**Hand-over note: visit to a gearbox-casing plant**

The customer has machine tools on both sides of an aisle and wants one handling robot to serve them all. He needs a six-axis arm that runs along a straight floor track. Two other plants have asked for the same thing, so plan on 400 a year.

**Work**
- The load is 210 kg with its gripper. Its centre is up to 250 mm ahead of the tool face and 150 mm off the wrist's last axis.
- Reach is at least 2.4 m, from the arm's first upright axis to the wrist centre.
- The arm travels at least 7.2 m along the aisle, loaded, at 2 m/s.
- It must face any direction without a dead sector, and turn at 90°/s or faster.
- It returns to a taught point within 0.2 mm.
- If the control fails at full speed, the track itself must stop the loaded arm.

**Place**
- The aisle gives 11.5 m of length for the track and its cables, wherever the arm stands. The free strip on the floor is 1.4 m wide.
- The arm's foot is at most 0.8 m above the floor, because it picks from pallets.
- The whole machine weighs at most 4.5 t. The hall crane lifts 1.5 t.
- The floor is up to 20 mm out of level over that length.
- Coolant splashes the arm, which must be IP65. Dust and chips settle on the track. The plant works three shifts.

**Connections**
- Supply is 400 V, three-phase.
- The tool face follows ISO 9409-1-125-6-M10.
- The customer adds the tool's own lines later, in a 62 mm conduit that must be held along the arm as far as the forearm.

**Our shop**
We machine castings and build drives. We can harden gear teeth but not grind them afterwards, and we can't heat-treat aluminium castings.

The designer's answer:

## What moves, and what it weighs on

The arm is planned at 1,111 kg and the carriage at 508 kg. With 210 kg of load and 50 kg of tool lines, I size for 1,900 kg.

The worst pose is the arm stretched level. The load centre is then 1,150 + 1,200 + 215 + 250 = 2,815 mm from the shoulder, which gives 210 × 9.81 × 2.815 = 5.8 kN m. The links and tool lines bring this to about 12 kN m, from estimated masses. About the first axis it is about 14 kN m.

## Choices that shape the layout

| Question | Taken | Weighed | Why it loses |
|---|---|---|---|
| Drive along the track | rack and pinion | ball screw | 8 m long with a 57 mm core, it whirls at 21.9 × 57 / 8,000² × 10⁷ = 195 rpm: 0.13 m/s with a 40 mm lead |
| Beam | bolted modules | one beam | 9.55 m × 235 kg/m = 2.2 t, over the crane's 1.5 t |
| Guide | flat rails, cam rollers | ball rails | chips and seams are harder on small balls |
| Cable chain | between the rails | trough beside the feet | 1.20 + 0.33 = 1.53 m, over the 1.4 m strip |
| Shoulder | counterbalance | larger drive alone | about 12 kN m to hold, against 6.8 |
| A4 and A5 motors | behind the elbow | at the wrist | adds 2 × 9.7 × 9.81 × 1.4 = 270 N m at the elbow |

## Five modules, and no seam above another

Carriage and stops use 671 mm at each end. Four 2.01 m modules would leave 6.7 m of travel, so a 1.51 m module is added: 9.55 − 2 × 0.671 = 8.21 m. Module lengths are 160 and 120 rack teeth. Rail joints stand 503 mm from the beam's seams and rack joints 251 mm, so both bridge every seam.

M24 studs level the beam on its feet. The nuts can go 8.5 mm down and 21.5 mm up.

## Keeping a leaning arm on its rails

Each carriage corner has one 72 mm roller on top of the rail, one under it and one on its edge. The upper and lower rollers are 1,130 mm apart along the track and about 925 mm across. With the arm over a corner, a top roller carries 18.6/4 + (14/2) × √(1/0.925² + 1/1.13²) = 14 kN. The opposite corner lifts with about 5 kN, so the lower rollers are needed.

The roller presses 53 mm outside the beam's edge, and the rail bolts are 30 mm inside it. One M16 bolt would see 14 × 53/30 = 25 kN, against a proof load of 91 kN.

## Pinion, and a runaway carriage

The pinion has 21 teeth of module 4, on a 7:1 gearbox. Peak force is 80 × 7 × 0.95 / 0.042 = 12.7 kN. Root stress is 12,700 / (30 × 4 × 0.33) = 320 MPa; module 3 on the same diameter would give about 400. A felt wheel with its own cartridge oils the teeth through three shifts.

At 2.35 m/s the moving mass holds ½ × 1,900 × 2.35² = 5.2 kJ. A 9 kJ hydraulic buffer at each end takes this over 75 mm, with a mean force of 70 kN. A motor that still pushes adds up to 13 kN. Each end stop passes it to the beam through two 16 mm dowels.

## Seven axes against their loads

The main motor gives 32 N m rated and 80 peak, up to 4,800 rpm. The wrist motor gives 8 and 24 N m, up to 5,400 rpm. The arm's gearing is taken at 80 % or less.

| Axis | To hold | Rated | Ratio | Speed | Motor |
|---|---|---|---|---|---|
| E1 | – | 5.07 kN | 7 | 2.35 m/s | 3,740 rpm |
| A1 | – | 6.5 kN m | 257 | 105°/s | 4,490 rpm |
| A2 | 6.8 kN m | 7.6 kN m | 300 | 95°/s | 4,750 rpm |
| A3 | 4.8 kN m | 6.4 kN m | 252 | 114°/s | 4,790 rpm |
| A4 | 1.1 kN m | 1.4 kN m | 220 | 136°/s | 4,990 rpm |
| A5 | 1.1 kN m | 1.4 kN m | 240 | 129°/s | 5,160 rpm |
| A6 | 0.3 kN m | 0.8 kN m | 154 | 206°/s | 5,290 rpm |

Stretched forward, the counterbalance takes 33 kN × 0.199 m, or about 6.5 kN m, off the shoulder. A2's worst case has the forearm reaching back. With the link upright, the cylinder then adds about 2 kN m to the load's 4.8; with the link leaning forward, the sum may be slightly higher.

Closed cycloidal reducers carry the joints on their own angular-contact bearings. The supplier must confirm 14 kN m of tilting for A1.

## Turning past a full circle

A1 turns ±185°, so a fixed stop would block it. A lug on the column pushes a sliding block along a 30 mm bar until it meets a buffer.

## A wrist driven from behind

Two shafts run through the forearm to 18:60 spur stages. A5 and A6 continue through the hollow A4 reducer and over mitre gears. The A6 motor sits inside the forearm's front end. The neck is a narrow tongue, so that the wrist can swing ±125°.

## Materials and processes at 400 a year

| Pieces | Material | Process |
|---|---|---|
| Beams, feet, end stops, carriage, base frame, column, link arm, wrist neck | ductile iron | sand cast, milled |
| Arm housing, swing housing, wrist covers, connector box | aluminium A356 | sand cast, machined as cast |
| Rails, racks | steel C45 | sawn, drilled, induction hardened; rails ground, rack teeth cut |
| Gears | 16MnCr5 | turned, hobbed, case hardened |
| Pinion and other wrist shafts, pins, stop bar, tool flange | 42CrMo4 | turned, pinion teeth hobbed; running seats ground |
| Drive shafts | S355 | tube, reamed and keyed |
| Cable tube, sleeves | C45 | turned |
| Wrist plate, gear case | 6061-T6 | turned, milled |
| Rail covers | 6063-T6 | extruded |
| Brackets, keeper plates | S235 | laser cut, some bent |
| Box lid, hub cover | 5052-H32 | laser cut |

This volume pays for patterns. Castings carry 3 mm of stock on their machined faces. Untreated A356 suits the forearm: its 12 mm wall sees about 8 MPa under the static load, against a yield point near 80 MPa. Fatigue at its openings is still to be worked out.

Motors, reducers, E1 gearbox, rollers, buffers, counterbalance, chain and connectors are bought.

## Cables

Motor, data and earth cables run in a 32-link chain to a box on the base frame. The leads for A1 to A6 rise through a tube of 88 mm bore on the A1 axis, and those for A3 to A6 go on in a 48 mm conduit. Four clamps hold the 62 mm tool conduit from column to forearm.

## Building and servicing it

1. Anchor the feet, lay and level the modules, then fit rails, racks and covers.
2. Run the carriage on from one end, fit the end stops, then the E1 drive. Set its pinion to the rack, and fit the chain.
3. Bolt down base and column, then add link arm, counterbalance, forearm and wrist.
4. Pull the cables, fill the oil and zero the axes.

Each motor is held by four screws, and A1's brings its pinion with it. E1's goes in from above before the base frame, and A6's sits inside the forearm, so for these two the robot or the wrist has to come off first.

## Check against the brief

- **Load, 210 kg:** to be tested. On estimated masses A2 holds 6.8 kN m, or slightly more, when reaching back. A 267:1 reducer would give 32 × 267 × 0.8 = 6.8 kN m and leave nothing over, so A2 has 300:1, which gives 7.6 kN m and slows it to 95°/s. A3 to A6 have a reserve.
- **Reach:** met, 350 + 1,150 × cos 5° + 1,201 = 2,696 mm, as the link arm stops 5° above level.
- **Travel and speed:** met, 8.21 m and 2.35 m/s.
- **Turning:** met, 370° in all at 105°/s.
- **Length:** met, 10.1 m. At the near end the chain's loop hangs 0.5 m past the beam.
- **Floor strip:** met, 1.20 m over the feet and 1.29 m with the plug on the connector box.
- **Foot height:** met, 690 mm.
- **Mass:** met as planned, 3.89 t without the control cabinet; the heaviest lift is the 1.11 t arm.
- **Uneven floor:** met, 30 mm of adjustment.
- **Supply, tool face, conduit:** met, with 400 V motors, six M10 on a 125 mm circle and clamps up to the forearm; the control cabinet is not part of this design.
- **Repeatability:** to be tested. Unground teeth cost accuracy and quietness. Pinion and rack are each cut 0.2 mm thin, so the carriage would have 2 × 0.2 = 0.4 mm of play along the track. A shift of 0.4 / (2 × tan 20°) = 0.55 mm would close this. The guide rollers' eccentric studs allow 1 mm, so at assembly they move the carriage toward the rack until the pinion just runs free at the tightest place. The play that is left must be measured over the whole travel.
- **IP65:** to be tested. With screws at its corners alone, the connector box lid would have them up to 232 mm apart, too far for a 3 mm sheet to press its gasket. One more screw near the middle of each of its three longer sides brings this down to √(28.5² + 113.5²) = 117 mm, on bosses slim enough to let the 110 mm wide resolver board in. Rack, rails and chain lie open.
- **Chips, three shifts:** not shown. Felt wipers clean the rails, but nothing keeps chips off the rack, which needs a guard or a wear test. The life of teeth, rollers and reducers must be calculated from the duty cycle.
- **Runaway stop:** energy is covered at 2.35 m/s; the structure is to be tested. A motor that still pushes may first reach 4,800 rpm, or 3.0 m/s: ½ × 1,900 × 3.0² + 13,000 × 0.075 = 9.5 kJ, over the buffer's 9. So the drive needs a speed limit apart from the control, or the track larger buffers. The buffers are 250 mm off centre, which puts 70 × 0.25 / 0.91 = 19 kN on a guide roller, and more if the arm is stretched to the other side. The mass centre also lies well above them, so the stop tips the carriage onto its leading rollers.

Two more points are open. The chain's upper run spans up to 4.2 m unsupported; its maker must confirm this, or it gets support rollers. The A1 lug strikes its block about 50 mm above the bar, so a hard stop also bends the bar. At 105°/s the load alone, 3.165 m out, holds ½ × 210 × 5.8² = 3.5 kJ. Over the 8 mm buffer that is at least 440 kN, so this stop needs a much longer buffer, and a bar and ears sized for its force.

design.py (build123d, millimetres) builds the pieces and their assembly, and ends with product, the parts list, where each made piece names the folder of its shop programs. Part 1 of 5:

FILE: design.py
"""Six-axis 210 kg arm on a rack-driven floor track of five modules."""

import functools
import math
from bisect import bisect
from itertools import accumulate
from typing import NamedTuple

from build123d import *


# ---------------------------------------------------------------- axes and pose
SHOULDER_X, SHOULDER_Z = 350, 675
LINK_L, FOREARM_L, FOREARM_DROP, FLANGE_L = 1150, 1200, 41, 215
SEAT_Z = 690
POSE = {"E1": 3465, "A1": -8, "A2": -113, "A3": 100, "A4": -5, "A5": 0, "A6": 0}
LIMITS = {"A1": (-185, 185), "A2": (-140, -5), "A3": (-120, 155), "A4": (-350, 350), "A5": (-125, 125), "A6": (-350, 350)}
STOCK = 3  # left on cast faces for machining
SEAT, TIGHT, HARD, SLEEVE = 0.01, 0.02, 0.05, 0.08  # interference: a bearing's ring, a keyed shaft, a pin in a casting, a sleeve in one
shrunk = lambda d: round(0.03 + 0.00045 * d, 2)  # interference of a gear that is put on hot
GASKET_T, GASKET_GAP = 1, 0.8  # rubber sheet, free and squeezed
PLAY = 0.05  # running clearance, a side
PILOT = 0.9994  # a spigot, over the bore that it slides into

# ---------------------------------------------------------------- track
RACK_MODULE = 4
RACK_PITCH = math.pi * RACK_MODULE
BOLT_PITCH = 10 * RACK_PITCH
LONG, SHORT = 16 * BOLT_PITCH, 12 * BOLT_PITCH  # 2 m and 1.5 m, in whole teeth
MODULES = (LONG, LONG, LONG, LONG, SHORT)
SEAMS = (0, *accumulate(MODULES))
RAILS, RACKS, RACK_START = MODULES[::-1], (SHORT, LONG, LONG, LONG, SHORT), 2 * BOLT_PITCH  # both bridge every seam of the beam
BEAM_GAP, BAR_GAP = 4, 0.4
BEAM_FOOT_Z, DECK_Z, RAIL_Z, RACK_Z = 95, 320, 340, 346  # the step between the two seats is the shoulder that aligns the rail
BEAM_Y, BEAM_WALL, BEAM_TOE_Y, LEDGE_Y, LEDGE_T = 410, 11, 428, 292, 28
WINDOW, WINDOW_R, WINDOW_PITCH, SKIRT_H = (275, 440), 105, 375, 70
CUP_X, CUP_Z, CUP_FLOOR, CUP_BOSS_Z = 120, 204, 132, 92
# A levelling bowl and its pocket: radius, and how far that ring stands off the beam's wall below and above
CUP_ROWS = [(106, -1.5, -1.5), (96, 6, 1.5), (89, 24, 4.5), (85, 46, 7.5), (82, 62, 10), (78, 70, 11)]
CUP_POCKET = [(40, -14, -14), (55, -6, -10), (64, 14, -3), (68, 42, 4), (71, 64, 9.5), (76, 74, 13)]
STUD_Y, STUD_L, STUD_TOP = 443, 160, 175
JAM_T, JAM_WELL = 12, 56  # a thin nut, sunk in the boss, locks each stud in its foot
FOOT_W, FOOT_L, FOOT_T, FOOT_Y, FOOT_BOSS_Z, ANCHOR_INSET = 250, 240, 22, 475, 62, 38
RAIL_IN, RAIL_OUT, RAIL_T, RAIL_BOLT_Y = 330, 475, 30, 380
RAIL_TOP, RACK_TOP = RAIL_Z + RAIL_T, RACK_Z + RAIL_T
RACK_W, RACK_BOLT_Y = 50, 310
RACK_LINE = RAIL_IN - RACK_W + RACK_MODULE
RACK_DOWEL, SEAM_DOWEL, RACK_DOWEL_BACK = (12, 50), (16, 40), 8 * BOLT_PITCH
# The rail cover, from its inner bead over the crown to its outer shoulder: y, height over the rail, corner radius
COVER_PROFILE = [(331, 0, 12), (331, 45, 21), (368, 45, 5), (382, 106, 13), (411, 106, 13), (413, 42, 4), (427, 36, 9), (427, 0, 0)]
COVER_T, COVER_FOOT_Y, COVER_SCREW_Y, COVER_KEYHOLE = 3, 359, 350, 12
STOP_L, STOP_W, STOP_H, COLLAR_L, COLLAR_R = 220, 36, 64, 80, 46  # behind the near cover
STOP_SCREW_L, STOP_SPOT, STOP_DOWEL, STOP_DOWEL_X = 90, (2, 26), (16, 60), 92
BUFFER_Y, BUFFER_Z = -250, RACK_Z + COLLAR_R
BUFFER_D, BUFFER_PITCH, BUFFER_NUT = 64, 2, (76, 10)  # M64 x 2, and its lock nuts
BUFFER_L, BUFFER_BODY, BUFFER_STROKE, BUFFER_HEAD = 115, 165, 75, (50, 25)  # BUFFER_L: from the collar to the tip
SEAM_PADS = ((262, 392, 242, 298), (312, 408, 102, 188))  # y and z of the milled faces on which two modules butt
SEAM_BOLTS, SEAM_DOWELS, EYES = ([(s * y, z) for s in (-1, 1) for y, z in half] for half in (((350, 270), (340, 160)), ((288, 270),), ((390, 135),)))
SEAM_GRIP = BEAM_WALL + BEAM_GAP / 2

# ---------------------------------------------------------------- carriage
CARRIAGE_L, LEG_IN, LEG_FLOOR, WIPER_WALL, PLATFORM_Z = 625, 480, 508, 18, SEAT_Z - 4
# A quarter of the plan at each height z. Its corners, x and y: the leg's root on the cross beam, the inner and outer side of its tip, its hip, the waist
CARRIAGE_ROWS = [(120, 486, 395, 720, 405, 720, 470, 480, 490, 280, 462), (210, 486, 395, 720, 405, 720, 492, 430, 524, 280, 466), (300, 486, 395, 720, 405, 720, 524, 385, 556, 280, 470),
                 (390, 486, 395, 720, 402, 720, 534, 380, 562, 275, 474), (455, 486, 392, 712, 398, 704, 528, 385, 556, 265, 478), (510, 486, 385, 655, 400, 640, 526, 390, 540, 255, 480),
                 (570, 485, 370, 578, 398, 552, 516, 370, 516, 235, 480), (625, 477, 325, 505, 380, 460, 492, 330, 486, 205, 472), (663, 459, 255, 464, 350, 396, 460, 285, 457, 175, 455),
                 (PLATFORM_Z, 436, 220, 436, 335, 360, 434, 250, 434, 150, 434)]
CARRIAGE_ROOM = [(200, 462, 452, 40), (575, 462, 452, 40), (632, 444, 442, 110), (664, 414, 414, 120)]  # z, half length, half width, corner
# The core of a leg at each height z: where it leaves the side wall, its hip and its toe in x, its outer face in y
LEG_CORE = [(366, 325, 392, 430, 508), (445, 255, 385, 505, 514), (492, 245, 388, 507, 503), (530, 245, 392, 478, 492), (585, 275, 392, 434, 468)]
END_ARCH = [(434, 200, 0), (434, 420, 30), (421, 484, 24), (300, 492, 300), (0, 504, 0)]  # y, z, corner radius
SIDE_ARCH = [(0, 424, 0), (270, 420, 260), (390, 312, 14), (494, 312, 8), (526, 262, 60), (586, 232, 20), (640, 232, 0)]  # x, z, corner radius
BEAM_PANEL, BEAM_PANEL_Z, BEAM_PANEL_DEPTH = (640, 72), 568, 11
DIMPLE_AT, DIMPLE_SIZE, DIMPLE_SLOPE, DIMPLE_SPLAY = (524, 452, 577), (98, 42, 33), 36, 10
ROLLER_D, ROLLER_W, ROLLER_COLLAR, ECCENTRIC_D, ECCENTRIC_L, ROLLER_STUD = 72, 29, 0.8, 28, 22, 49.5  # NUKRE 72
ROLLER_X, GUIDE_X = 565, 455
GUIDE_Y, GUIDE_Z = RAIL_OUT + ROLLER_D / 2 + PLAY, RAIL_Z
LUG_T = LEG_FLOOR - LEG_IN
STRIKER_X = 390  # the faces that meet the end buffers
PINION_TEETH, PINION_W, PINION_Z, PINION_BORE = 21, 32, RACK_Z - 1, 40
PINION_Y = RACK_MODULE * PINION_TEETH / 2 - RACK_LINE
FELT_TEETH, FELT_WAY, FELT_AXLE, OILER_AT = 17, 13, 12, (-200, 520)  # the felt wheel that oils the pinion, and its cartridge
SHELF_Z, SHELF_T, RIB_X, RIB_T, E1_MOTOR_Y, E1_MOTOR_Z, E1_RATIO = 455, 25, 130, 18, -130, 560, 7
ZERO_PIN = (-545, 296, 425)

# ---------------------------------------------------------------- energy chain
CHAIN_PITCH, CHAIN_H, CHAIN_W, CHAIN_PLATE, CHAIN_PIN, CHAIN_Y = 162, 78, 330, 14, 24, 55  # one link from cross bar to cross bar
CHAIN_UPPER, CHAIN_BEND, CHAIN_LOWER, CHAIN_X = 9, 5, 18, -812
DOG_R, DOG_D, DOG_L, DOG_PLAY = 26, 12, 8, 0.2  # dogs keep a link between straight and its bend, with that many degrees of play
CHAIN_LINKS = CHAIN_UPPER + CHAIN_BEND + CHAIN_LOWER
CHAIN_TURN = 180 / CHAIN_BEND
CHAIN_LOW_Z = DECK_Z + CHAIN_H / 2 + 0.5  # the lower run lies on the deck
CHAIN_HIGH_Z = CHAIN_LOW_Z + CHAIN_PITCH / math.sin(math.radians(CHAIN_TURN / 2))
CHAIN_END_X = POSE["E1"] + CHAIN_X + (CHAIN_LOWER - CHAIN_UPPER) * CHAIN_PITCH
TOW_T, TOW_W, TOW_PAD_Z, TOW_FOOT_X, TOW_WEB_X, TOW_END_X = 6, 300, SEAT_Z, -400, -470, -700
DRIVER_END_X = -490
TOW_TOP = CHAIN_HIGH_Z - CHAIN_H / 2
ANCHOR_T, ANCHOR_L, ANCHOR_FOOT, ANCHOR_H = 5, 100, 52, 76

# ---------------------------------------------------------------- base frame and connector box
FOOTPRINT, EAR_T, EAR_R, EAR_BOLT = 830, 35, 455, 64
BASE_PROFILE = [(412, 4), (412, 32), (305, 168), (232, 200), (214, 214)]  # radius, height
BASE_WALL, BASE_FLAT, BASE_TOP, BASE_ROOF = 16, 388, 240, 195
DUCT_X, DUCT_W, BOX_LOW, BOX_HIGH, BOX_BACK, BOX_LEAN, BOX_WALL, BOX_LUG = -410, 240, 45, 300, -600, 55, 8, 28
LID_T = 3
BOARD, BOARD_T, BOARD_AT, BOARD_HOLES = (110, 150), 1.6, (-490, 172), (96, 136)
CABINET_HEADER, RESOLVER_HEADERS = (-4, 66), [*((24 * k - 42, -40) for k in range(4)), *((24 * k - 30, -58) for k in range(3))]

# ---------------------------------------------------------------- rotating column
SKIRT_R, SKIRT_Z, SKIRT_ROOM, COLUMN_DECK, DECK_T = 242, 285, 212, 455, 25
DRUM_R, DRUM_Y, DRUM_BACK = 215, -45, 100
WELL_R, WELL_Y, WELL_WALL = 138, 50, 24  # the A2 motor is sunk in the drum
A2_RING_R, A2_RING_T = 202, 40  # solid metal for the A2 reducer's screws
A1_MODULE, A1_PINION, A1_WHEEL, A1_GEAR_W, A1_GEAR_Z = 3, 20, 87, 30, 392
A1_MOTOR_X = -A1_MODULE * (A1_PINION + A1_WHEEL) / 2
TUBE_D, TUBE_BORE, TUBE_Z, TUBE_L = 100, 88, 240, 225
TUBE_SEAL, TUBE_SEAL_Z, PINION_SEAL, PINION_SEAL_Z = (TUBE_D, 120, 12), COLUMN_DECK - DECK_T + 12.5, (20, 35, 7), 19
TAIL = (-470, 640)
TAIL_FACE, BALANCER_Y, EYE_W, PIN_D, PIN_L = -258, -300, 60, 40, 122
BUSH_D = 50  # in both eyes of the counterbalance
KEEPER, KEEPER_T = (92, 46), 5
SHELF_PAD_Y, CLAMP_SHELF_Z, CLAMP_SHELF_T, CLAMP_SHELF_W, CLAMP_SHELF_END, CLAMP_SHELF_X = -250, 425, 8, 110, -540, -50
A2_BUFFER_R, A3_BUFFER_R, STOP_BUFFER_D, STOP_BUFFER_L = 236, 190, 40, 36
STOP_PIN_D, STOP_PIN_IN, STOP_BOSS_R = 30, 70, 30
A2_LUG, A3_LUG, LUG_W, OVERRUN = 128, 197, 36, 2  # stop lugs on the link arm; degrees past the range
A1_LUG_R, A1_LUG_W = 318, 48
# A1 turns more than once round, so its lug pushes a trailing stop along a bar at the back of the base frame, up to a buffer
TRAIL_X, TRAIL_Z, TRAIL_W, TRAIL_T, TRAIL_H, TRAIL_BORE = -282, 258, 60, 40, 88, STOP_PIN_D + 0.5
TRAIL_GAP, TRAIL_WALL, TRAIL_EAR, TRAIL_BUFFER = 2, 15, 25, (50, 8)
TRAIL_WAY = round(A1_LUG_R * math.sin(math.radians(LIMITS["A1"][1] + OVERRUN - 180)) + (A1_LUG_W + TRAIL_T) / 2)
TRAIL_ROOM = TRAIL_WAY + TRAIL_T / 2 + TRAIL_BUFFER[1]
TRAIL_END = TRAIL_ROOM + TRAIL_EAR

# ---------------------------------------------------------------- link arm
LINK_ROWS = [(-80, -356, -125, -188, 280, 6, 0), (30, -364, -116, -194, 280, 6, 0), (140, -372, -118, -190, 232, 5.5, 0), (270, -378, -138, -174, 180, 5, 0),
             (450, -385, -178, -152, 152, 4.5, 0), (700, -378, -192, -137, 137, 4.5, 0), (930, -352, -176, -132, 132, 4.5, 0), (1050, -330, -166, -140, 140, 5, 0),
             (1150, -312, -164, -149, 149, 6, 0), (1250, -300, -164, -149, 149, 6, 0)]
LINK_WALL, SCOOP_R, SCOOP_Z = 14, 45, 36
HUB_R, HUB_FACE, HUB_RIM, HUB_DISH, HUB_LEDGE, HUB_WELL, HUB_FLOOR = 200, -85, -215, 178, -200, 148, -130
HEAD_R, HEAD_FACE, HEAD_RIM, HEAD_DISH, HEAD_FLOOR = 156, -160, -232, 130, -198
CRANK, CRANK_R, CRANK_FACE = (45, 212), 46, -366
LINK_PADS = ((290, -376), (930, -351))  # x, face
HUB_COVER_T = 2

# ---------------------------------------------------------------- arm housing
ARM_BACK, ARM_FRONT, ARM_R, ARM_MOUTH, ARM_WALL = -190, 720, 110, 88, 12
ARM_ROWS = [(ARM_BACK - STOCK, -72, 72, -188, 106, 6, -41), (-100, -86, 75, -187, 120, 4.2, -34), (0, -98, 80, -176, 130, 3.1, -22), (130, -103, 85, -160, 126, 2.5, -16),
            (260, -105, 92, -153, 108, 2.2, -23), (420, -107, 101, -151, 87, 2.05, -33), (580, -108, 107, -150, 73, 2, -39), (700, -109, 109, -150, 68, 2, -41)]
ARM_PAD_ROWS = [(10, 210, 150, 60), (70, 124, 180, 34), (119, 80, 198, 12)]  # z, length, width, corner
BARREL_R, BARREL_Y, BARREL_BACK = 160, -125, 95
ARM_PAD, DRESS_Y, INLET_Y, INLET_D, OUTLET = (235, -5, 116), 34, -62, 44, (-158, -41)

# ---------------------------------------------------------------- wrist: x from the wrist centre
WRIST_MODULE, WRIST_PINION, WRIST_WHEEL, WRIST_GEAR_W = 2, 18, 60, 20
SHAFT_OFFSET = WRIST_MODULE * (WRIST_PINION + WRIST_WHEEL) / 2
PLATE_X = ARM_FRONT - FOREARM_L
PLATE_T, PLATE_SPIGOT, CASE_L, CASE_POCKET, CASE_STEP = 45, 6, 120, 132, 60
A5_GEAR_X, A4_GEAR_X = PLATE_X + 53, PLATE_X + 80
COUPLING_SEAL, COUPLING_SEAL_Z = (34, 46, 8), 4  # keeps the wrist's oil off the A6 motor
NECK_X, NECK_FLANGE_D, NECK_FLANGE_T, NECK_W, NECK_H, NECK_R, NECK_BORE = -287, 178, 34, 110, 92, 62, 66
TONGUE_ROWS = [(-250, -56, 56, -56, 56, 2.1, 0), (-205, -46, 46, -47, 47, 2.5, 0), (-130, -44, 44, -45, 45, 3, 0), (-20, -51, 51, -45, 45, 4, 0)]
A5_TUBE_D, A5_TUBE_BORE, A5_TUBE_X, A5_TUBE_END = 40, 27, PLATE_X + 43, -28
CROSS_D, CROSS_SLEEVE_D, CROSS_IN, CROSS_L = 17, 50, 28, 104
A6_MODULE, A6_TEETH, A6_GEAR_W, A6_GEAR_Y = 2.5, 42, 16, -99
CROSS_X = A6_MODULE * A6_TEETH
CHEEK_R, CHEEK_IN, CHEEK_OUT, CHEEK_EDGE = 100, 58, 95, 14
OVAL_R, OVAL_FRONT_R, OVAL_FACE, OVAL_H, OVAL_EDGE, OVAL_ROOM, OVAL_WALL = 75, 72, -92, 35, 28, 58, 10
NOSE_R, NOSE_X = 95, 178
NOSE_ROWS = [(10, -80, 84, -50, 50, 3, 0), (65, -84, 90, -66, 66, 2.7, 0), (110, -89, 92, -83, 83, 2.25, 0), (145, -93, 93, -93, 93, 2, 0), (165, -93.5, 93.5, -93.5, 93.5, 2, 0)]
ROUND_COVER_H, ROUND_COVER_GRIP = 36, 12
FLANGE_D, FLANGE_T, FLANGE_PCD, FLANGE_BORE = 160, 22, 125, 80  # ISO 9409-1-125-6-M10
CONDUIT_D, DRESS_D = 48, 62
CLAMP_H = {CONDUIT_D: 38, DRESS_D: 90}  # from a clamp's foot to its conduit's axis

X, Y, Z = Vector(1, 0, 0), Vector(0, 1, 0), Vector(0, 0, 1)
CORNERS = [(sx, sy) for sx in (-1, 1) for sy in (-1, 1)]
UP = (Align.CENTER, Align.CENTER, Align.MIN)
THREAD_PITCH = {4: 0.7, 5: 0.8, 6: 1, 8: 1.25, 10: 1.5, 12: 1.75, 16: 2, 20: 2.5, 24: 3}
CLEARANCE = {4: 4.5, 5: 5.5, 6: 6.6, 8: 9, 10: 11, 12: 13.5, 16: 17.5, 20: 22, 24: 26}
HEAD = {4: (7, 3), 5: (8.5, 4), 6: (10, 5), 8: (13, 6), 10: (16, 8), 12: (18, 10), 16: (24, 14)}  # ISO 4762: head, key
HEXAGON = {8: (13, 5.3, 6.8), 12: (18, 7.5, 10.8), 16: (24, 10, 14.8), 20: (30, 12.5, 18), 24: (36, 15, 21.5)}  # across flats, head, nut
KEYWAY = {19: (6, 12.3), 32: (10, 19.3), 40: (12, 23.3)}  # DIN 6885: width, and the hub's slot from the axis


# ================================================================ features
def facing(origin, normal):
    """A frame on a face, with z out of it."""
    return Plane(origin, Y if abs(normal.X) > 0.9 else X - normal * normal.X, normal).location


def polar(r, angle):
    return r * math.cos(math.radians(angle)), r * math.sin(math.radians(angle))


def circle_of(d, count, start=0):
    return [polar(d / 2, start + 360 * k / count) for k in range(count)]


def grid(w, h):
    return [(x * w / 2, y * h / 2) for x in (-1, 1) for y in (-1, 1)]


def row(length, pitch, y):
    count = round(length / pitch)
    return [((k - (count - 1) / 2) * pitch, y) for k in range(count)]


class Holes(NamedTuple):
    """Holes from the face `at` inward. kind: drill, flat (a counterbore), ream or tap."""

    at: Location
    points: list
    d: float
    depth: float
    kind: str = "drill"
    fine: float = 0
    tip: bool = False  # ends in the drill's point

    @property
    def pitch(self):
        return self.fine or THREAD_PITCH[self.d]

    @property
    def core(self):
        return round(self.d - self.pitch + 0.01, 1) if self.kind == "tap" else self.d

    @property
    def drilled(self):
        return self.depth + (2 * self.pitch if self.kind == "tap" else 0)

    def places(self):
        return [self.at * Pos(*p) for p in self.points]

    def seen(self, frame):
        return self._replace(at=frame * self.at)

    def solids(self):
        tool = Solid.make_cylinder(self.d / 2, self.depth, Plane.XY.offset(-self.depth))
        if self.kind == "tap":
            tool = tool.fuse(Solid.make_cylinder(self.core / 2, self.drilled, Plane.XY.offset(-self.drilled)))
        if self.tip:
            tool = tool.fuse(Solid.make_cone(0, self.d / 2, 0.3 * self.d, Plane.XY.offset(-self.depth - 0.3 * self.d)))
        return [tool.moved(p) for p in self.places()]


class Bore(NamedTuple):
    """A round cut that rises `depth` from its floor `at`; a ring if it has an inner diameter. fit: its wall locates a mate."""

    at: Location
    d: float
    depth: float
    inner: float = 0
    fit: bool = False

    def solids(self):
        tool = Solid.make_cylinder(self.d / 2, self.depth)
        return [(tool.cut(Solid.make_cylinder(self.inner / 2, self.depth)) if self.inner else tool).moved(self.at)]


class Flat(NamedTuple):
    """A milled face, w x h, with the cutter's corners."""

    at: Location
    w: float
    h: float
    depth: float

    def solids(self):
        tool = Solid.make_box(self.w, self.h, self.depth, Plane((-self.w / 2, -self.h / 2, 0)))
        return [tool.fillet(10, tool.edges().filter_by(Axis.Z)).moved(self.at)]


class Flank(NamedTuple):
    """A wall along x that is milled with the cutter's side, `depth` high over its floor; the air is on +y."""

    at: Location
    length: float
    depth: float

    def solids(self):
        return [Solid.make_box(self.length, 20, self.depth, Plane((-self.length / 2, 0, 0))).moved(self.at)]


class Screws(NamedTuple):
    """A pattern of screws: heads on the face `at`, through `grip` of work."""

    at: Location
    points: list
    d: int
    length: float
    grip: float

    def places(self):
        return [self.at * Pos(*p) for p in self.points]

    def seen(self, frame):
        return self._replace(at=frame * self.at)

    def clear(self, above=0, depth=None):
        return Holes(self.at * Pos(0, 0, above), self.points, CLEARANCE[self.d], depth or self.grip + above + 1)

    def sunk(self, depth, d=None):
        return Holes(self.at * Pos(0, 0, depth), self.points, d or HEAD[self.d][0] + 2, depth, "flat")

    def tapped(self, depth=None):
        return Holes(self.at * Pos(0, 0, -self.grip), self.points, self.d, depth or self.length - self.grip + 2 * THREAD_PITCH[self.d], "tap")


def machine(cuts):
    """Takes faces, bores and holes off the part that is being built."""
    for kinds in ((Bore, Flat, Flank), (Holes,)):
        if tools := [s for cut in cuts if isinstance(cut, kinds) for s in cut.solids()]:
            add(tools, mode=Mode.SUBTRACT)


def drum(at, r, length, edge=0):
    """A cylinder that rises from `at`, with rounded edges."""
    solid = Solid.make_cylinder(r, length)
    return (solid.fillet(edge, solid.edges().filter_by(GeomType.CIRCLE)) if edge else solid).moved(at)


def block(x0, x1, y0, y1, z0, z1, edge=0):
    (x0, x1), (y0, y1), (z0, z1) = sorted((x0, x1)), sorted((y0, y1)), sorted((z0, z1))
    solid = Solid.make_box(x1 - x0, y1 - y0, z1 - z0, Plane((x0, y0, z0)))
    return solid.fillet(edge, solid.edges()) if edge else solid


def across(y):
    """The x-z plane at y; it extrudes toward -y."""
    return Plane.XZ.offset(-y)


def outline(plane, points, radius=0):
    """A polygon with round corners; a point's third number is its own radius."""
    with BuildSketch(plane) as sketch:
        Polygon(*[p[:2] for p in points], align=None)
        for x, y, r, *_ in ((*p, radius) for p in points):
            if r:
                fillet(sketch.vertices().sort_by_distance((x, y, 0))[0], r)
    face = sketch.sketch.face()
    return face if face.normal_at().dot(plane.z_dir) > 0 else -face


def both_sides(half):
    """An outline that starts or ends on the middle, with its mirror image."""
    return [p for p in half if p[0]] + [(-u, *rest) for u, *rest in half[::-1]]


def belt(plane, a, ra, b, rb):
    """The outline round two circles."""
    way = math.degrees(math.atan2(b[1] - a[1], b[0] - a[0]))
    side = math.degrees(math.acos((ra - rb) / math.dist(a, b)))
    on = lambda c, r, angle: Vector(c) + Vector(polar(r, way + angle))
    with BuildSketch(plane) as sketch:
        with BuildLine():
            ThreePointArc(on(a, ra, side), on(a, ra, 180), on(a, ra, -side))
            Line(on(a, ra, -side), on(b, rb, -side))
            ThreePointArc(on(b, rb, -side), on(b, rb, 0), on(b, rb, side))
            Line(on(b, rb, side), on(a, ra, side))
        make_face()
    return sketch.sketch


def turned(profile, radius=0):
    """A solid of revolution about z through (radius, z) points."""
    with BuildPart() as part:
        revolve(outline(Plane.XZ, profile, radius), Axis.Z)
    return part.part


def keyway(bore, z0, z1):
    w, to = KEYWAY[bore]
    return block(0, to, -w / 2, w / 2, z0, z1)


def gear_outline(z, module, teeth):
    """Involute teeth, 20 degrees, with a gap on +x and the root that a hob leaves."""
    r, slope, thin = module * teeth / 2, math.radians(20), 0.025 * module
    base, tip, root = r * math.cos(slope), r + module, r - 1.25 * module
    half = math.pi * module / 4 + thin
    corner = half - 1.25 * module * math.tan(slope)

    def gap(radius):
        rolled = math.acos(min(base / radius, 1))
        flank = half / r + math.tan(rolled) - rolled - math.tan(slope) + slope
        reach = math.sqrt(max(radius**2 - root**2, 0))
        rounded = 0.1 * module * max(1 - (radius - root) / (0.45 * module), 0) ** 2 / root
        fillet_side = max(math.atan2(u, root) - (u - corner) / r for u in (reach, -reach)) - rounded
        return math.degrees(flank if radius > math.hypot(root, 1.25 * module / math.tan(slope)) or (radius > base and flank > fillet_side) else fillet_side)

    radii = [root + (tip - root) * f for f in (0.004, 0.04, 0.13, 0.3, 0.5, 0.75, 1)]
    pitch, edges = 360 / teeth, []
    for k in range(teeth):
        out = [(*polar(v, k * pitch + gap(v)), z) for v in radii]
        back = [(*polar(v, (k + 1) * pitch - gap(v)), z) for v in radii[::-1]]
        after = (*polar(radii[0], (k + 1) * pitch + gap(radii[0])), z)
        edges += [Edge.make_spline(out), Edge.make_line(out[-1], back[0]), Edge.make_spline(back), Edge.make_line(back[-1], after)]
    return Face(Wire(edges))


# ================================================================ sculpted bodies
def section(x, y0, y1, z0, z1, n, mid):
    """The outline across X at x: y0 to y1 wide at height mid, z0 to z1 high. n: 2 an ellipse, 6 nearly square."""
    y, half, edges = (y0 + y1) / 2, (y1 - y0) / 2, []
    for high in (z1 - mid, z0 - mid):
        if abs(high) < 1e-6:
            edges.append(Edge.make_line((x, y1, mid), (x, y0, mid)))
            continue
        turns = [k * math.pi / 400 for k in range(401)]
        rise = [abs(math.sin(t)) ** (2 / n) if 0 < k < 400 else 0 for k, t in enumerate(turns)]
        fine = [Vector(x, y + half * math.copysign(abs(math.cos(t)) ** (2 / n), math.cos(t)), mid + high * r) for t, r in zip(turns, rise)]
        run = [0, *accumulate((b - a).length for a, b in zip(fine, fine[1:]))]
        spots = [(bisect(run, s := run[-1] * k / 16) - 1, s) for k in range(1, 16)]
        points = [fine[0], *(fine[i] + (fine[i + 1] - fine[i]) * ((s - run[i]) / (run[i + 1] - run[i])) for i, s in spots), fine[-1]]
        ways = [Vector(0, 0, way * high).normalized() * (run[-1] / 16) for way in (1, -1)]
        edges.append(Edge.make_spline(points, ways, parameters=list(range(17)), scale=False))
    return Wire(edges)


def even(rows, count=16):
    """Rows at even steps, on curves that pass through the given ones and never overshoot them."""
    steps = [b[0] - a[0] for a, b in zip(rows, rows[1:])]
    rates = [[(v - u) / h for u, v in zip(a, b)] for a, b, h in zip(rows, rows[1:], steps)]
    slopes = [rates[0], *([2 * p * q / (p + q) if p * q > 0 else 0 for p, q in zip(a, b)] for a, b in zip(rates, rates[1:])), rates[-1]]
    out = []
    for i in range(count):
        s, k = i * sum(steps) / (count - 1), 0
        while k < len(steps) - 1 and s > steps[k]:
            s, k = s - steps[k], k + 1
        t, h = s / steps[k], steps[k]
        out.append([(1 + 2 * t) * (1 - t) ** 2 * a + t * (1 - t) ** 2 * h * p + t * t * (3 - 2 * t) * b + t * t * (t - 1) * h * q for a, b, p, q in zip(rows[k], rows[k + 1], slopes[k], slopes[k + 1])])
    return out


def body(rows, wall=0, at=Plane.XY):
    """A smooth solid along X through rows (x, y0, y1, z0, z1, n, mid); with a wall, the room inside it."""
    return Solid.make_loft([at * section(x, y0 + wall, y1 - wall, z0 + wall, z1 - wall, n, mid) for x, y0, y1, z0, z1, n, mid in even(rows)])


def flowing(rows, count):
    """Rows at even steps along a list whose first size doesn't rise evenly."""
    return [r[1:] for r in even([(k, *r) for k, r in enumerate(rows)], count)]


def stacked(rows, x=0, y=0, ruled=False):
    """A loft up through rounded rectangles (z, length, width, corner)."""
    with BuildPart() as part:
        for z, length, width, corner in rows:
            with BuildSketch(Plane((x, y, z))):
                RectangleRounded(length, width, corner)
        loft(ruled=ruled)
    return part.part


# ================================================================ bought drives: sizes
class Motor(NamedTuple):
    """Brushless servo with resolver and spring brake: flange on z = 0, shaft along +z."""

    side: float
    length: float
    flange: float
    pilot: float
    pcd: float
    screw: int
    shaft: float
    shaft_l: float
    rotor_d: float

    def screws(self, at, length):
        return Screws(at * Pos(0, 0, -self.flange) * Rot(180, 0, 0), circle_of(self.pcd, 4, 45), self.screw, length, self.flange)


class Reducer(NamedTuple):
    """Cycloidal reducer with its own main bearings and oil seal: output face on z = 0, the case behind it."""

    out_d: float
    body_d: float
    length: float
    gap: float  # from the output face back to the case
    flange_d: float
    flange: tuple  # its two faces, behind the output face
    in_d: float
    in_bore: float
    in_end: float  # where the input shaft ends
    bore: float
    ratio: int


BIG_MOTOR = Motor(190, 230, 18, 130, 215, 12, 32, 63, 104)
SMALL_MOTOR = Motor(120, 215, 12, 95, 130, 8, 19, 40, 64)
A1_GEAR = Reducer(330, 416, 150, 8, 484, (25, 50), 140, 112, -189, TUBE_D, 59)
A2_GEAR = Reducer(300, 340, 115, 8, 396, (20, 45), 48, 32, -132, 0, 300)
A3_GEAR = Reducer(220, 260, 115, 8, 312, (18, 40), 48, 32, -252, 0, 252)
A4_GEAR = Reducer(156, 174, 88, 6, 220, (14, 32), 56, 44, -117, 44, 66)
A5_GEAR = Reducer(122, 156, 62, 3, 198, (40, 53), 40, 0, 31, 0, 72)
A6_GEAR = Reducer(128, 150, 60, 3, 190, (3, 17), 17, 0, -78, 0, 154)

# ================================================================ frames of the links, and what sits on them
CARRIAGE = Pos(POSE["E1"], 0, 0)
ON_SEAT = Pos(0, 0, SEAT_Z) * Rot(0, 0, -90)
BASE = CARRIAGE * ON_SEAT
COLUMN = BASE * Rot(0, 0, POSE["A1"])
SHOULDER = Pos(SHOULDER_X, 0, SHOULDER_Z)
LINK = COLUMN * SHOULDER * Rot(0, POSE["A2"], 0)
ELBOW = Pos(LINK_L, 0, 0)
ARM = LINK * ELBOW * Rot(0, POSE["A3"], 0)
CENTRE = Pos(FOREARM_L, 0, -FOREARM_DROP)
FORE = ARM * CENTRE
WRIST = FORE * Rot(POSE["A4"], 0, 0)
SWING = WRIST * Rot(0, POSE["A5"], 0)
TOOL = SWING * Rot(POSE["A6"], 0, 0)

along_x = lambda x, z=0, way=X: facing((x, 0, z), way)
along_y = lambda y, x=0, z=0, way=-Y: facing((x, y, z), way)
level = lambda z, x=0, y=0, way=Z: facing((x, y, z), way)
behind = lambda at, z: at * Pos(0, 0, -z)
flipped = lambda at: at * Rot(180, 0, 0)

E1_BOX_AT = level(SHELF_Z, 0, PINION_Y)
E1_MOTOR_AT = along_y(E1_MOTOR_Y, 0, E1_MOTOR_Z) * Rot(0, 0, 90)
FELT_AT = level(RACK_Z, 0, PINION_Y) * Pos(*polar(RACK_MODULE * (PINION_TEETH + FELT_TEETH) / 2, FELT_WAY))
FELT_TAP = Holes(flipped(behind(FELT_AT, RACK_Z + SHELF_T - SHELF_Z)), [(0, 0)], 10, 17, "tap")
OILER_TAP = Holes(facing((RIB_X + RIB_T, *OILER_AT), X), [(0, 0)], 12, RIB_T + 1, "tap")
A1_AT = level(SKIRT_Z - A1_GEAR.flange[1], way=-Z)
A1_MOTOR_AT = level(COLUMN_DECK, A1_MOTOR_X, way=-Z)
TRAIL_AT = along_y(0, TRAIL_X, TRAIL_Z)
A2_AT = along_y(DRUM_Y - A2_GEAR.flange[1])
A2_MOTOR_AT = along_y(WELL_Y) * Rot(0, 0, 180)
A3_AT = along_y(BARREL_Y - A3_GEAR.flange[1])
A3_MOTOR_AT = along_y(BARREL_BACK) * Rot(0, 0, 180)
A4_AT = along_x(PLATE_X + PLATE_T + CASE_L + A4_GEAR.flange[1])
A4_MOTOR_AT, A5_MOTOR_AT = (along_x(ARM_BACK, way * SHAFT_OFFSET - FOREARM_DROP) for way in (1, -1))
A5_AT = along_y(CHEEK_OUT - A5_GEAR.flange[0])
A6_AT = along_x(NOSE_X + A6_GEAR.flange[1])
A6_MOTOR_AT = along_x(PLATE_X - PLATE_SPIGOT)
PLATE_AT, CASE_AT = along_x(PLATE_X), along_x(PLATE_X + PLATE_T)
FLANGE_AT = along_x(FLANGE_L - FLANGE_T)
ROUND_COVER_AT = along_y(CHEEK_OUT + A5_GEAR.flange[1] - A5_GEAR.flange[0], way=Y)
BOX_FACE = facing((BOX_BACK + BOX_LEAN / 2, 0, (BOX_LOW + BOX_HIGH) / 2), Vector(BOX_LOW - BOX_HIGH, 0, BOX_LEAN).normalized())

# ---------------------------------------------------------------- screw patterns
EARS = circle_of(2 * EAR_R, 4, 45)
rail_bolts = lambda length, side: Screws(level(RAIL_TOP), row(length, BOLT_PITCH, side * RAIL_BOLT_Y), 16, 50, RAIL_T)
rack_bolts = lambda length: Screws(level(RACK_TOP), row(length, BOLT_PITCH, -RACK_BOLT_Y), 12, 50, RAIL_T)
rack_dowels = lambda z, xs, depth: Holes(level(z), [(x, -RACK_BOLT_Y) for x in xs], RACK_DOWEL[0], depth, "ream")
stop_dowels = lambda z, x, depth: Holes(level(z, x), [(s * STOP_DOWEL_X, -RACK_BOLT_Y) for s in (-1, 1)], STOP_DOWEL[0], depth, "ream")
cover_screws = lambda length: Screws(level(RAIL_TOP + COVER_T), row(length, 4 * BOLT_PITCH, -COVER_SCREW_Y), 6, 12, COVER_T)
end_holes = lambda x, way, points, *size: Holes(along_x(x, 0, X * way), [(y, z * way) for y, z in points], *size)
seam_holes = lambda x, way: end_holes(x, way, SEAM_BOLTS, CLEARANCE[24], SEAM_GRIP + 1)
seam_dowels = lambda x, way: end_holes(x, way, SEAM_DOWELS, SEAM_DOWEL[0], SEAM_GRIP + 1, "ream")
eye_holes = lambda x, way: end_holes(x, way, EYES, 12, 24, "tap")
ANCHOR_Y = CHAIN_W / 2 + 2
ANCHOR_SCREWS = Screws(level(DECK_Z + ANCHOR_T, CHAIN_END_X, CHAIN_Y), grid(60, 2 * (ANCHOR_Y + 36)), 8, 16, ANCHOR_T)
BASE_BOLTS = Screws(level(EAR_T + 4), [tuple(Vector(polar(EAR_R, a)) + Vector(polar(EAR_BOLT, a + s)))[:2] for a in (45, 135, 225, 315) for s in (-90, 90)], 24, 75, EAR_T + 4)
E1_BOX_SCREWS = Screws(behind(E1_BOX_AT, -18), grid(164, 124), 12, 40, 18)
TOW_SCREWS = Screws(level(TOW_PAD_Z + TOW_T, TOW_FOOT_X - 30, CHAIN_Y), [(0, -110), (0, 0), (0, 110)], 10, 25, TOW_T)
DRIVER_SCREWS = Screws(level(TOW_TOP + 10, (TOW_END_X + DRIVER_END_X) / 2, CHAIN_Y), grid(160, 200), 6, 16, 10)
WIPERS = [facing((sx * CARRIAGE_L, sy * y, z), X * sx) * Rot(0, 0, turn) for sx in (-1, 1) for sy in (-1, 1)
          for y, z, turn in ((453, RAIL_TOP + PLAY, 90 - 90 * sx), (RAIL_OUT + PLAY, RAIL_Z + RAIL_T / 2 - 8, -90 * sy))]
WIPER_SCREWS = Screws(level(10), [(-12, 28), (12, 28)], 6, 20, 10)
BOX_SCREWS = Screws(along_x(DUCT_X - 14, (BOX_LOW + BOX_HIGH) / 2, -X), grid(DUCT_W - 80, BOX_HIGH - BOX_LOW + BOX_LUG), 8, 30, 14)
LID_CORNERS = [(DUCT_X - 14, BOX_LOW + 14), (DUCT_X - 14, BOX_HIGH - 14), (BOX_BACK + BOX_LEAN + 12, BOX_HIGH - 14), (BOX_BACK + 17, BOX_LOW + 14)]
LID_MIDS = [(DUCT_X - 11, (BOX_LOW + BOX_HIGH) / 2), (BOX_BACK + BOX_LEAN / 2 + 11, (BOX_LOW + BOX_HIGH) / 2), ((BOX_BACK + DUCT_X) / 2, BOX_LOW + 11)]  # on slimmer bosses, clear of the resolver board
LID_POINTS = LID_CORNERS + LID_MIDS
LID_AT = along_y(-DUCT_W / 2 - GASKET_GAP)
LID_SCREWS = Screws(behind(LID_AT, -LID_T), LID_POINTS, 6, 16, LID_T + GASKET_GAP)
BOARD_FLOOR = along_y(DUCT_W / 2 - BOX_WALL - 8, *BOARD_AT)
BOARD_SCREWS = Screws(behind(BOARD_FLOOR, -BOARD_T), grid(*BOARD_HOLES), 4, 10, BOARD_T)
MOTOR_SOCKET_AT, MOTOR_SOCKET_CUT = BOX_FACE * Pos(-20, 60), (112, 35)  # a size 24 B housing
MOTOR_SOCKET_SCREWS = Screws(behind(MOTOR_SOCKET_AT, -4), grid(130, 32), 4, 12, 4)
DATA_SOCKET = Holes(BOX_FACE, [(50, -45)], 32, BOX_WALL + 4, "tap", 1.5)
EARTH_SCREW = Screws(level(2), [(0, 0)], 8, 12, 2)
BOX_EARTH, BEAM_EARTH = BOX_FACE * Pos(-60, -10) * Rot(0, 0, 180), level(DECK_Z, CHAIN_END_X + 130, CHAIN_Y) * Rot(0, 0, 180)
TRANSIT = (-72, 72, BOX_LOW + 30, 200)  # the cables' way out of the box, in y and z
MOTOR_CABLE, DATA_CABLE, EARTH_CABLE, TRUNK, BIG_LEAD, SMALL_LEAD, RESOLVER_LEAD = 30, 10, 8, 28, 14, 10, 7
TRANSIT_HOLES = {"trunk": (-40, 120, TRUNK), **{(axis, d): (y, z, d) for axis, z in (("E1", 95), ("A1", 120), ("A2", 145)) for y, d in ((0, BIG_LEAD), (30, RESOLVER_LEAD))}}
port = lambda at, depth: Holes(at, [(0, 0)], 16, depth, "tap", 1.5)
A1_PORTS = [port(level(COLUMN_DECK - 2, 0, 150), DECK_T), port(along_y(SKIRT_R, 0, 345, Y), SKIRT_R - SKIRT_ROOM + 2)]  # fill and drain
WRIST_PORTS = [port(facing((0, s * ARM_R, CASE_STEP / 2), Y * s), 16) for s in (1, -1)]
A1_CASE_SCREWS = Screws(behind(A1_AT, A1_GEAR.flange[0]), circle_of(452, 20, 9), 12, 50, 25)
A1_OUT_SCREWS = Screws(behind(A1_AT, -38), circle_of(270, 16), 16, 65, 38)
A2_CASE_SCREWS = Screws(behind(A2_AT, A2_GEAR.flange[0]), circle_of(370, 24, 7.5), 12, 50, 25)
A2_OUT_SCREWS = Screws(behind(A2_AT, -38), circle_of(250, 18), 16, 65, 38)
A3_CASE_SCREWS = Screws(behind(A3_AT, A3_GEAR.flange[0]), circle_of(288, 24, 7.5), 10, 45, 22)
A3_OUT_SCREWS = Screws(behind(A3_AT, -31), [polar(r, a + s) for a in (0, 120, 240) for r, spread in ((90, (-27, -9, 9, 27)), (64, (-24, 0, 24))) for s in spread], 12, 55, 31)
A4_CASE_SCREWS = Screws(behind(A4_AT, A4_GEAR.flange[0]), circle_of(198, 12, 15), 8, 200, 18 + CASE_L + PLATE_T)
A4_OUT_SCREWS = Screws(behind(A4_AT, -27), circle_of(134, 12, 15), 10, 45, 27)
A5_CASE_SCREWS = Screws(behind(ROUND_COVER_AT, -ROUND_COVER_GRIP), circle_of(178, 12, 15), 8, 45, ROUND_COVER_GRIP + A5_GEAR.flange[1] - A5_GEAR.flange[0])
A5_OUT_SCREWS = Screws(flipped(behind(A5_AT, A5_GEAR.length)), circle_of(96, 8, 22.5), 12, 80, A5_GEAR.length)
A6_CASE_SCREWS = Screws(behind(A6_AT, A6_GEAR.flange[0]), circle_of(172, 18, 10), 6, 30, 14)
A6_OUT_SCREWS = Screws(behind(A6_AT, -11), circle_of(106, 12, 15), 8, 25, 11)
OVAL_INSET, OVAL_SIDE_X, OVAL_SINK_D = 6, 88, 11  # the screws' heads stand clear of the oil room
OVAL_POINTS = [*(polar(OVAL_R - OVAL_INSET, a) for a in (90, 150, 210, 270)), *((OVAL_SIDE_X, s * (OVAL_FRONT_R - OVAL_INSET)) for s in (1, -1)),
               *((CROSS_X + x, z) for x, z in (polar(OVAL_FRONT_R - OVAL_INSET, a) for a in (45, -45)))]
OVAL_AT, OVAL_GRIP = along_y(OVAL_FACE - GASKET_GAP), 16
OVAL_SCREWS = Screws(behind(OVAL_AT, -OVAL_GRIP), OVAL_POINTS, 6, 30, OVAL_GRIP + GASKET_GAP)
HUB_SCREWS = Screws(along_y(HUB_LEDGE - HUB_COVER_T), circle_of(326, 3, 40), 6, 12, HUB_COVER_T)
CRANK_AT, TAIL_AT = along_y(CRANK_FACE, *CRANK), along_y(BALANCER_Y - EYE_W / 2 - 1, *TAIL) * Rot(0, 0, 90)
PIN_SCREWS = Screws(level(KEEPER_T), [(-11, 0), (11, 0)], 8, 20, KEEPER_T)
KEEPER_SCREWS = Screws(level(KEEPER_T), [(-33, 0), (33, 0)], 8, 20, KEEPER_T)
SHELF_SCREWS = Screws(along_y(SHELF_PAD_Y - CLAMP_SHELF_T, CLAMP_SHELF_X, CLAMP_SHELF_Z - 40), [(-34, 0), (34, 0)], 10, 25, CLAMP_SHELF_T)
CLAMP_SCREWS = lambda d: Screws(level(10), [(0, -d / 2 - 17), (0, d / 2 + 17)], 8, 20, 10)
SHELF_CLAMPS = ((CONDUIT_D, level(CLAMP_SHELF_Z, CLAMP_SHELF_X - 27, -398)), (DRESS_D, level(CLAMP_SHELF_Z, CLAMP_SHELF_X + 27, -478)))
LINK_CLAMPS = [along_y(y, x) for x, y in LINK_PADS]
ARM_CLAMP, INLET_AT, OUTLET_AT = level(ARM_PAD[2], ARM_PAD[0], DRESS_Y), level(ARM_PAD[2], ARM_PAD[0], INLET_Y), along_y(72, *OUTLET, Y)
INLET_SCREWS = Screws(behind(INLET_AT, -8), [(28, -26), (28, 26)], 6, 20, 8)


def buffer_places(r, y, lug, limits, way):
    """Where the two buffers stand that a stop lug meets just past the ends of its range."""
    touch = math.degrees(math.asin((LUG_W + STOP_BUFFER_D) / 2 / r)) + OVERRUN
    ends = sorted(lug + way * v for v in limits)
    return [along_y(y, *polar(r, -a)) for a in (ends[0] - touch, ends[1] + touch)]


A2_BUFFERS = [SHOULDER * p for p in buffer_places(A2_BUFFER_R, HUB_FACE + 12, A2_LUG, LIMITS["A2"], 1)]
A3_BUFFERS = buffer_places(A3_BUFFER_R, HEAD_FACE + STOP_BUFFER_L + 4, A3_LUG, LIMITS["A3"], -1)
stop_pin_hole = lambda at: Holes(at, [(0, 0)], STOP_PIN_D, STOP_PIN_IN, "ream", tip=True)


# ================================================================ track
def cup_places(length):
    return [(x * (length / 2 - CUP_X), y * STUD_Y) for x in (-1, 1) for y in (-1, 1)]


def window_places(length):
    return row(length - 2 * WINDOW[0] if length == LONG else length / 2, WINDOW_PITCH, 0)


@functools.cache
def beam_casting(length):
    end, inside = (length - BEAM_GAP) / 2, BEAM_Y - BEAM_WALL
    seats = [(LEDGE_Y, RACK_Z + STOCK), (RAIL_IN + STOCK, RACK_Z + STOCK, 2), (RAIL_IN + STOCK, RAIL_Z + STOCK, 2), (BEAM_Y, RAIL_Z + STOCK)]
    half = [(LEDGE_Y - 12, DECK_Z), *seats, (BEAM_Y, BEAM_FOOT_Z + 24), (BEAM_TOE_Y, BEAM_FOOT_Z + 18), (BEAM_TOE_Y, BEAM_FOOT_Z),
            (inside, BEAM_FOOT_Z), (inside, RAIL_Z - LEDGE_T), (LEDGE_Y, RAIL_Z - LEDGE_T), (LEDGE_Y - 20, DECK_Z - BEAM_WALL - 1)]
    with BuildPart() as beam:
        extrude(outline(Plane.YZ, both_sides(half), 3), end, both=True)
        wall = [(inside + 2, BEAM_FOOT_Z + 5), (inside + 2, DECK_Z - 4), (-inside - 2, DECK_Z - 4), (-inside - 2, BEAM_FOOT_Z + 5), (-310, BEAM_FOOT_Z + 5), (-220, 190), (220, 190), (310, BEAM_FOOT_Z + 5)]
        for x in (-end, end - BEAM_WALL):
            extrude(outline(Plane.YZ.offset(x), wall), BEAM_WALL, dir=X)
        with BuildSketch(Plane.XY.offset(DECK_Z - SKIRT_H)):
            with Locations(*window_places(length)):
                RectangleRounded(WINDOW[0] + 20, WINDOW[1] + 20, WINDOW_R + 10)
        extrude(amount=SKIRT_H - 4)
        with BuildSketch(Plane.XY.offset(DECK_Z + 10)):
            with Locations(*window_places(length)):
                RectangleRounded(*WINDOW, WINDOW_R)
            with Locations(*[(s * (end - 262), 205) for s in (-1, 1)]):
                Circle(22)
        extrude(amount=-SKIRT_H - 20, mode=Mode.SUBTRACT)
        for sx, sy in CORNERS:
            for y0, y1, z0, z1 in SEAM_PADS:
                extrude(outline(Plane.YZ.offset(sx * (end - 2)), [(sy * y0, z0), (sy * y1, z0), (sy * y1, z1), (sy * y0, z1)], 10), 2 + BEAM_GAP / 2 + STOCK, dir=X * sx)
        add([drum(behind(at, 36), 15, 30, 2) for way in (-1, 1) for at in eye_holes(way * length / 2, way).places()])
        with Locations(*[Pos(x, 0) * Rot(0, 0, 0 if y < 0 else 180) for x, y in cup_places(length)]):
            add(drum(along_y(2 - inside, 0, CUP_Z), 70, BEAM_WALL + 4), mode=Mode.SUBTRACT)
            add(levelling_cup())
    return beam.part


def leaning_rings(rows):
    """A loft through rings on the near wall that lean back at the top."""
    with BuildPart() as rings:
        for r, below, above in rows:
            with BuildSketch(Plane((0, -BEAM_Y - (below + above) / 2, CUP_Z), (0, below - above, 2 * r), (0, -2 * r, below - above))):
                Ellipse(math.hypot(r, (below - above) / 2) + 0.1, r)
        loft()
    return rings.part


def levelling_cup():
    """A round bowl that grows out of the beam's wall, with a boss under it for the stud."""
    with BuildPart() as cup:
        add(leaning_rings(CUP_ROWS))
        with Locations(along_y(1 - BEAM_Y, 0, CUP_Z, Y)):
            add(turned([(0, 0), (90, 0), (56, 25, 12), (0, 25)]))
        with Locations((0, -STUD_Y, CUP_BOSS_Z - STOCK)):
            Cone(25, 29, CUP_FLOOR - CUP_BOSS_Z + STOCK - 2, align=UP)
        add([leaning_rings(CUP_POCKET), drum(level(CUP_FLOOR, 0, -STUD_Y), 23, 30)], mode=Mode.SUBTRACT)
    return cup.part


def beam_cuts(length):
    """Both seats, their shoulders and the upper end pads are cut from one zero."""
    span, sides = length + 40, (Location(), Rot(0, 0, 180))
    cuts = [Flat(level(z, 0, s * (y0 + y1) / 2), span, y1 - y0, STOCK + 0.2) for z, y0, y1 in ((RACK_Z, LEDGE_Y - 4, RAIL_IN + 5), (RAIL_Z, RAIL_IN + 6, BEAM_Y + 4)) for s in (-1, 1)]
    cuts += [Flank(side * level(RAIL_Z, 0, RAIL_IN), span, RACK_Z - RAIL_Z + 1) for side in sides]
    for (y0, y1, z0, z1), floor, up in zip(SEAM_PADS, (SEAM_PADS[0][2] - 2, SEAM_PADS[1][3] + 2), (Z, -Z)):
        cuts += [Flank(Plane((sx * length / 2, sy * (y0 + y1) / 2, floor), (X * sx).cross(up), up).location, y1 - y0 + 24, z1 - z0 + 4) for sx, sy in CORNERS]
    cuts += [Bore(level(CUP_BOSS_Z, *p, -Z), 56, STOCK + 2) for p in cup_places(length)]
    cuts += [screws.tapped(LEDGE_T + 8) for screws in (rail_bolts(length, -1), rail_bolts(length, 1), rack_bolts(length))]
    cuts += [rack_dowels(RACK_Z, [length / 2 - RACK_START - RACK_DOWEL_BACK], LEDGE_T + 8), *(stop_dowels(RACK_Z, s * (length / 2 - BOLT_PITCH), LEDGE_T + 8) for s in (-1, 1))]
    cuts += [Holes(level(CUP_BOSS_Z, way=-Z), cup_places(length), CLEARANCE[24], CUP_FLOOR - CUP_BOSS_Z + 2)]
    cuts += [holes(way * length / 2, way) for way in (-1, 1) for holes in (seam_holes, seam_dowels, eye_holes)]
    return cuts + [s.seen(Pos(-SEAMS[2] - LONG / 2, 0)).tapped(BEAM_WALL + 4) for s in (ANCHOR_SCREWS, EARTH_SCREW.seen(BEAM_EARTH)) if length == LONG]


def make_beam(length):
    with BuildPart() as beam:
        add(beam_casting(length))
        machine(beam_cuts(length))
    return beam.part


def foot_studs(studs):
    return [(x, FOOT_Y - STUD_Y) for x in ((0,) if studs == 1 else (-CUP_X, CUP_X))]


def foot_anchors(studs):
    return grid(studs * FOOT_L - 2 * ANCHOR_INSET, FOOT_W - 2 * ANCHOR_INSET)


@functools.cache
def foot_casting(studs):
    with BuildPart() as foot:
        with BuildSketch():
            RectangleRounded(studs * FOOT_L, FOOT_W, 18)
        extrude(amount=FOOT_T, taper=1.5)
        for x, y in foot_studs(studs):
            with Locations((x, y, FOOT_T)):
                Cone(52, 42, FOOT_BOSS_Z + STOCK - FOOT_T, align=UP)
            for side in (-1, 1):
                with BuildSketch(Plane.XY.offset(FOOT_T)):
                    with Locations((x + side * 30, y - 78)):
                        Rectangle(18, 136)
                with BuildSketch(Plane.XY.offset(FOOT_BOSS_Z - 6)):
                    with Locations((x + side * 28, y - 26)):
                        Rectangle(10, 24)
                loft()
    return foot.part


def foot_cuts(studs):
    return [*(Bore(level(FOOT_BOSS_Z, *p), 92, STOCK + 2) for p in foot_studs(studs)), *(Bore(level(FOOT_BOSS_Z - JAM_T, *p), JAM_WELL, JAM_T) for p in foot_studs(studs)),
            Holes(level(FOOT_BOSS_Z - JAM_T), foot_studs(studs), 24, FOOT_BOSS_Z - JAM_T + 1, "tap"), Holes(level(FOOT_T), foot_anchors(studs), CLEARANCE[20], FOOT_T + 1)]


def make_foot(studs):
    with BuildPart() as foot:
        add(foot_casting(studs))
        machine(foot_cuts(studs))
    return foot.part


def rail_cuts(length):
    return [rail_bolts(length, -1).clear(), cover_screws(length).tapped()]

def make_rail(length):
    with BuildPart() as rail:
        with Locations((0, -(RAIL_IN + RAIL_OUT) / 2, RAIL_Z)):
            Box(length - BAR_GAP, RAIL_OUT - RAIL_IN, RAIL_T, align=UP)
        machine(rail_cuts(length))
    return rail.part


def rack_cuts(length):
    return [rack_bolts(length).clear(), rack_dowels(RACK_TOP, [length / 2 - RACK_DOWEL_BACK], RAIL_T + 1)]


def make_rack(length):
    lean, half, m = math.tan(math.radians(20)), RACK_PITCH / 4 + 0.025 * RACK_MODULE, RACK_MODULE
    gap = [(-half - 2 * m * lean, 2 * m), (-half + 1.25 * m * lean, -1.25 * m), (half - 1.25 * m * lean, -1.25 * m), (half + 2 * m * lean, 2 * m)]
    with BuildPart() as rack:
        with BuildSketch(Plane.XY.offset(RACK_Z)):
            with Locations((0, RACK_W / 2 - RAIL_IN)):
                Rectangle(length - BAR_GAP, RACK_W)
            with Locations((0, -RACK_LINE)):
                with GridLocations(RACK_PITCH, 0, round(length / RACK_PITCH) + 1, 1):
                    Polygon(*gap, align=None, mode=Mode.SUBTRACT)
        extrude(amount=RAIL_T)
        machine(rack_cuts(length))
    return rack.part


def cover_section():
    """The hood over the rail's bolts, in y and z. It is screwed down by the foot inside its bead."""
    with BuildSketch() as hood:
        add(outline(Plane.XY, [(-y, RAIL_TOP + h, r) for y, h, r in COVER_PROFILE]))
        offset(amount=-COVER_T, mode=Mode.SUBTRACT)
        with Locations((-COVER_FOOT_Y, RAIL_TOP)):
            Rectangle(COVER_PROFILE[-1][0] - COVER_T - COVER_FOOT_Y, 4 * COVER_T, align=(Align.MAX, Align.CENTER), mode=Mode.SUBTRACT)
    return hood.sketch


def cover_cuts(length):
    screws = cover_screws(length)
    return [Holes(level(RAIL_TOP + COVER_PROFILE[1][1]), screws.points, COVER_KEYHOLE, 4 * COVER_T), screws.clear()]


def make_rail_cover(length):
    with BuildPart() as cover:
        extrude(Plane.YZ * cover_section(), (length - BAR_GAP) / 2, both=True)
        machine(cover_cuts(length))
    return cover.part


COLLAR_FACES = [facing((s * COLLAR_L / 2, BUFFER_Y, BUFFER_Z), X * s) for s in (1, -1)]


@functools.cache
def end_stop_casting():
    """A bar that stands on the rack's seat, on two of its bolts and two dowels, and beside it a collar for the buffer."""
    back, front, sole, top = -RACK_BOLT_Y - STOP_W / 2, BUFFER_Y + COLLAR_R, RACK_Z - STOCK, BUFFER_Z + COLLAR_R
    collar = [(-RACK_BOLT_Y, sole), (front, sole, 20), (front, top, COLLAR_R), (back + STOP_W, top, 30), (-RACK_BOLT_Y, RACK_Z + STOP_H)]
    with BuildPart() as stop:
        extrude(outline(Plane.XY.offset(sole), [(-STOP_L / 2, back), (STOP_L / 2, back), (STOP_L / 2, back + STOP_W), (-STOP_L / 2, back + STOP_W)], 6), STOP_H + STOCK)
        extrude(outline(Plane.YZ, collar), COLLAR_L / 2 - 1, both=True)
        add(drum(behind(COLLAR_FACES[0], COLLAR_L + STOCK), BUFFER_NUT[0] / 2, COLLAR_L + 2 * STOCK))
        add(drum(behind(COLLAR_FACES[0], COLLAR_L + STOCK), BUFFER_D / 2 - STOCK, COLLAR_L + 2 * STOCK), mode=Mode.SUBTRACT)
    return stop.part


STOP_SCREWS = Screws(level(RACK_Z + STOP_H - STOP_SPOT[0]), row(RACK_START, BOLT_PITCH, -RACK_BOLT_Y), 12, STOP_SCREW_L, STOP_H - STOP_SPOT[0])
END_STOP_CUTS = [
    Flat(level(RACK_Z, 0, (BUFFER_Y - RACK_BOLT_Y) / 2, -Z), STOP_L + 24, 4 * COLLAR_R, STOCK + 2),
    *(cut for at in COLLAR_FACES for cut in (Bore(at, BUFFER_NUT[0] + 4, STOCK + 2, BUFFER_D - 24), Bore(behind(at, COLLAR_L / 2 + 1), BUFFER_D + 0.5, COLLAR_L / 2 + 1, BUFFER_D - 12))),
    STOP_SCREWS.sunk(*STOP_SPOT), STOP_SCREWS.clear(), stop_dowels(RACK_Z + STOP_H, 0, STOP_H + 1),
]


def make_end_stop():
    with BuildPart() as stop:
        add(end_stop_casting())
        machine(END_STOP_CUTS)
    return stop.part


# ================================================================ carriage
def carriage_plan(z, *sizes):
    """The outline at height z: a smooth curve inside the polygon of a row's corners, alike in all four quarters."""
    corners = list(zip(sizes[::2], sizes[1::2]))
    (beam, root), (waist, side) = corners[0], corners[-1]
    quarter = [(beam, 0), (beam, root - 70), *corners, (waist - 110, side), (0, side)]
    spans = len(quarter) - 2
    return Wire([Edge.make_bspline([(sx * x, sy * y, z) for x, y in quarter[:: sx * sy]], [0, 0, *range(spans + 1), spans, spans], 2) for sx, sy in ((1, 1), (-1, 1), (-1, -1), (1, -1))])


def leg_core(sx, sy):
    plans = [outline(Plane.XY.offset(z), [(sx * x, sy * y) for x, y in ((root, 440), (hip, out), (toe, out), (toe, 424), (toe - 36, 396), (hip - 20, 396))], 8) for z, root, hip, toe, out in LEG_CORE]
    return Solid.make_loft([plan.outer_wire() for plan in plans], ruled=True)
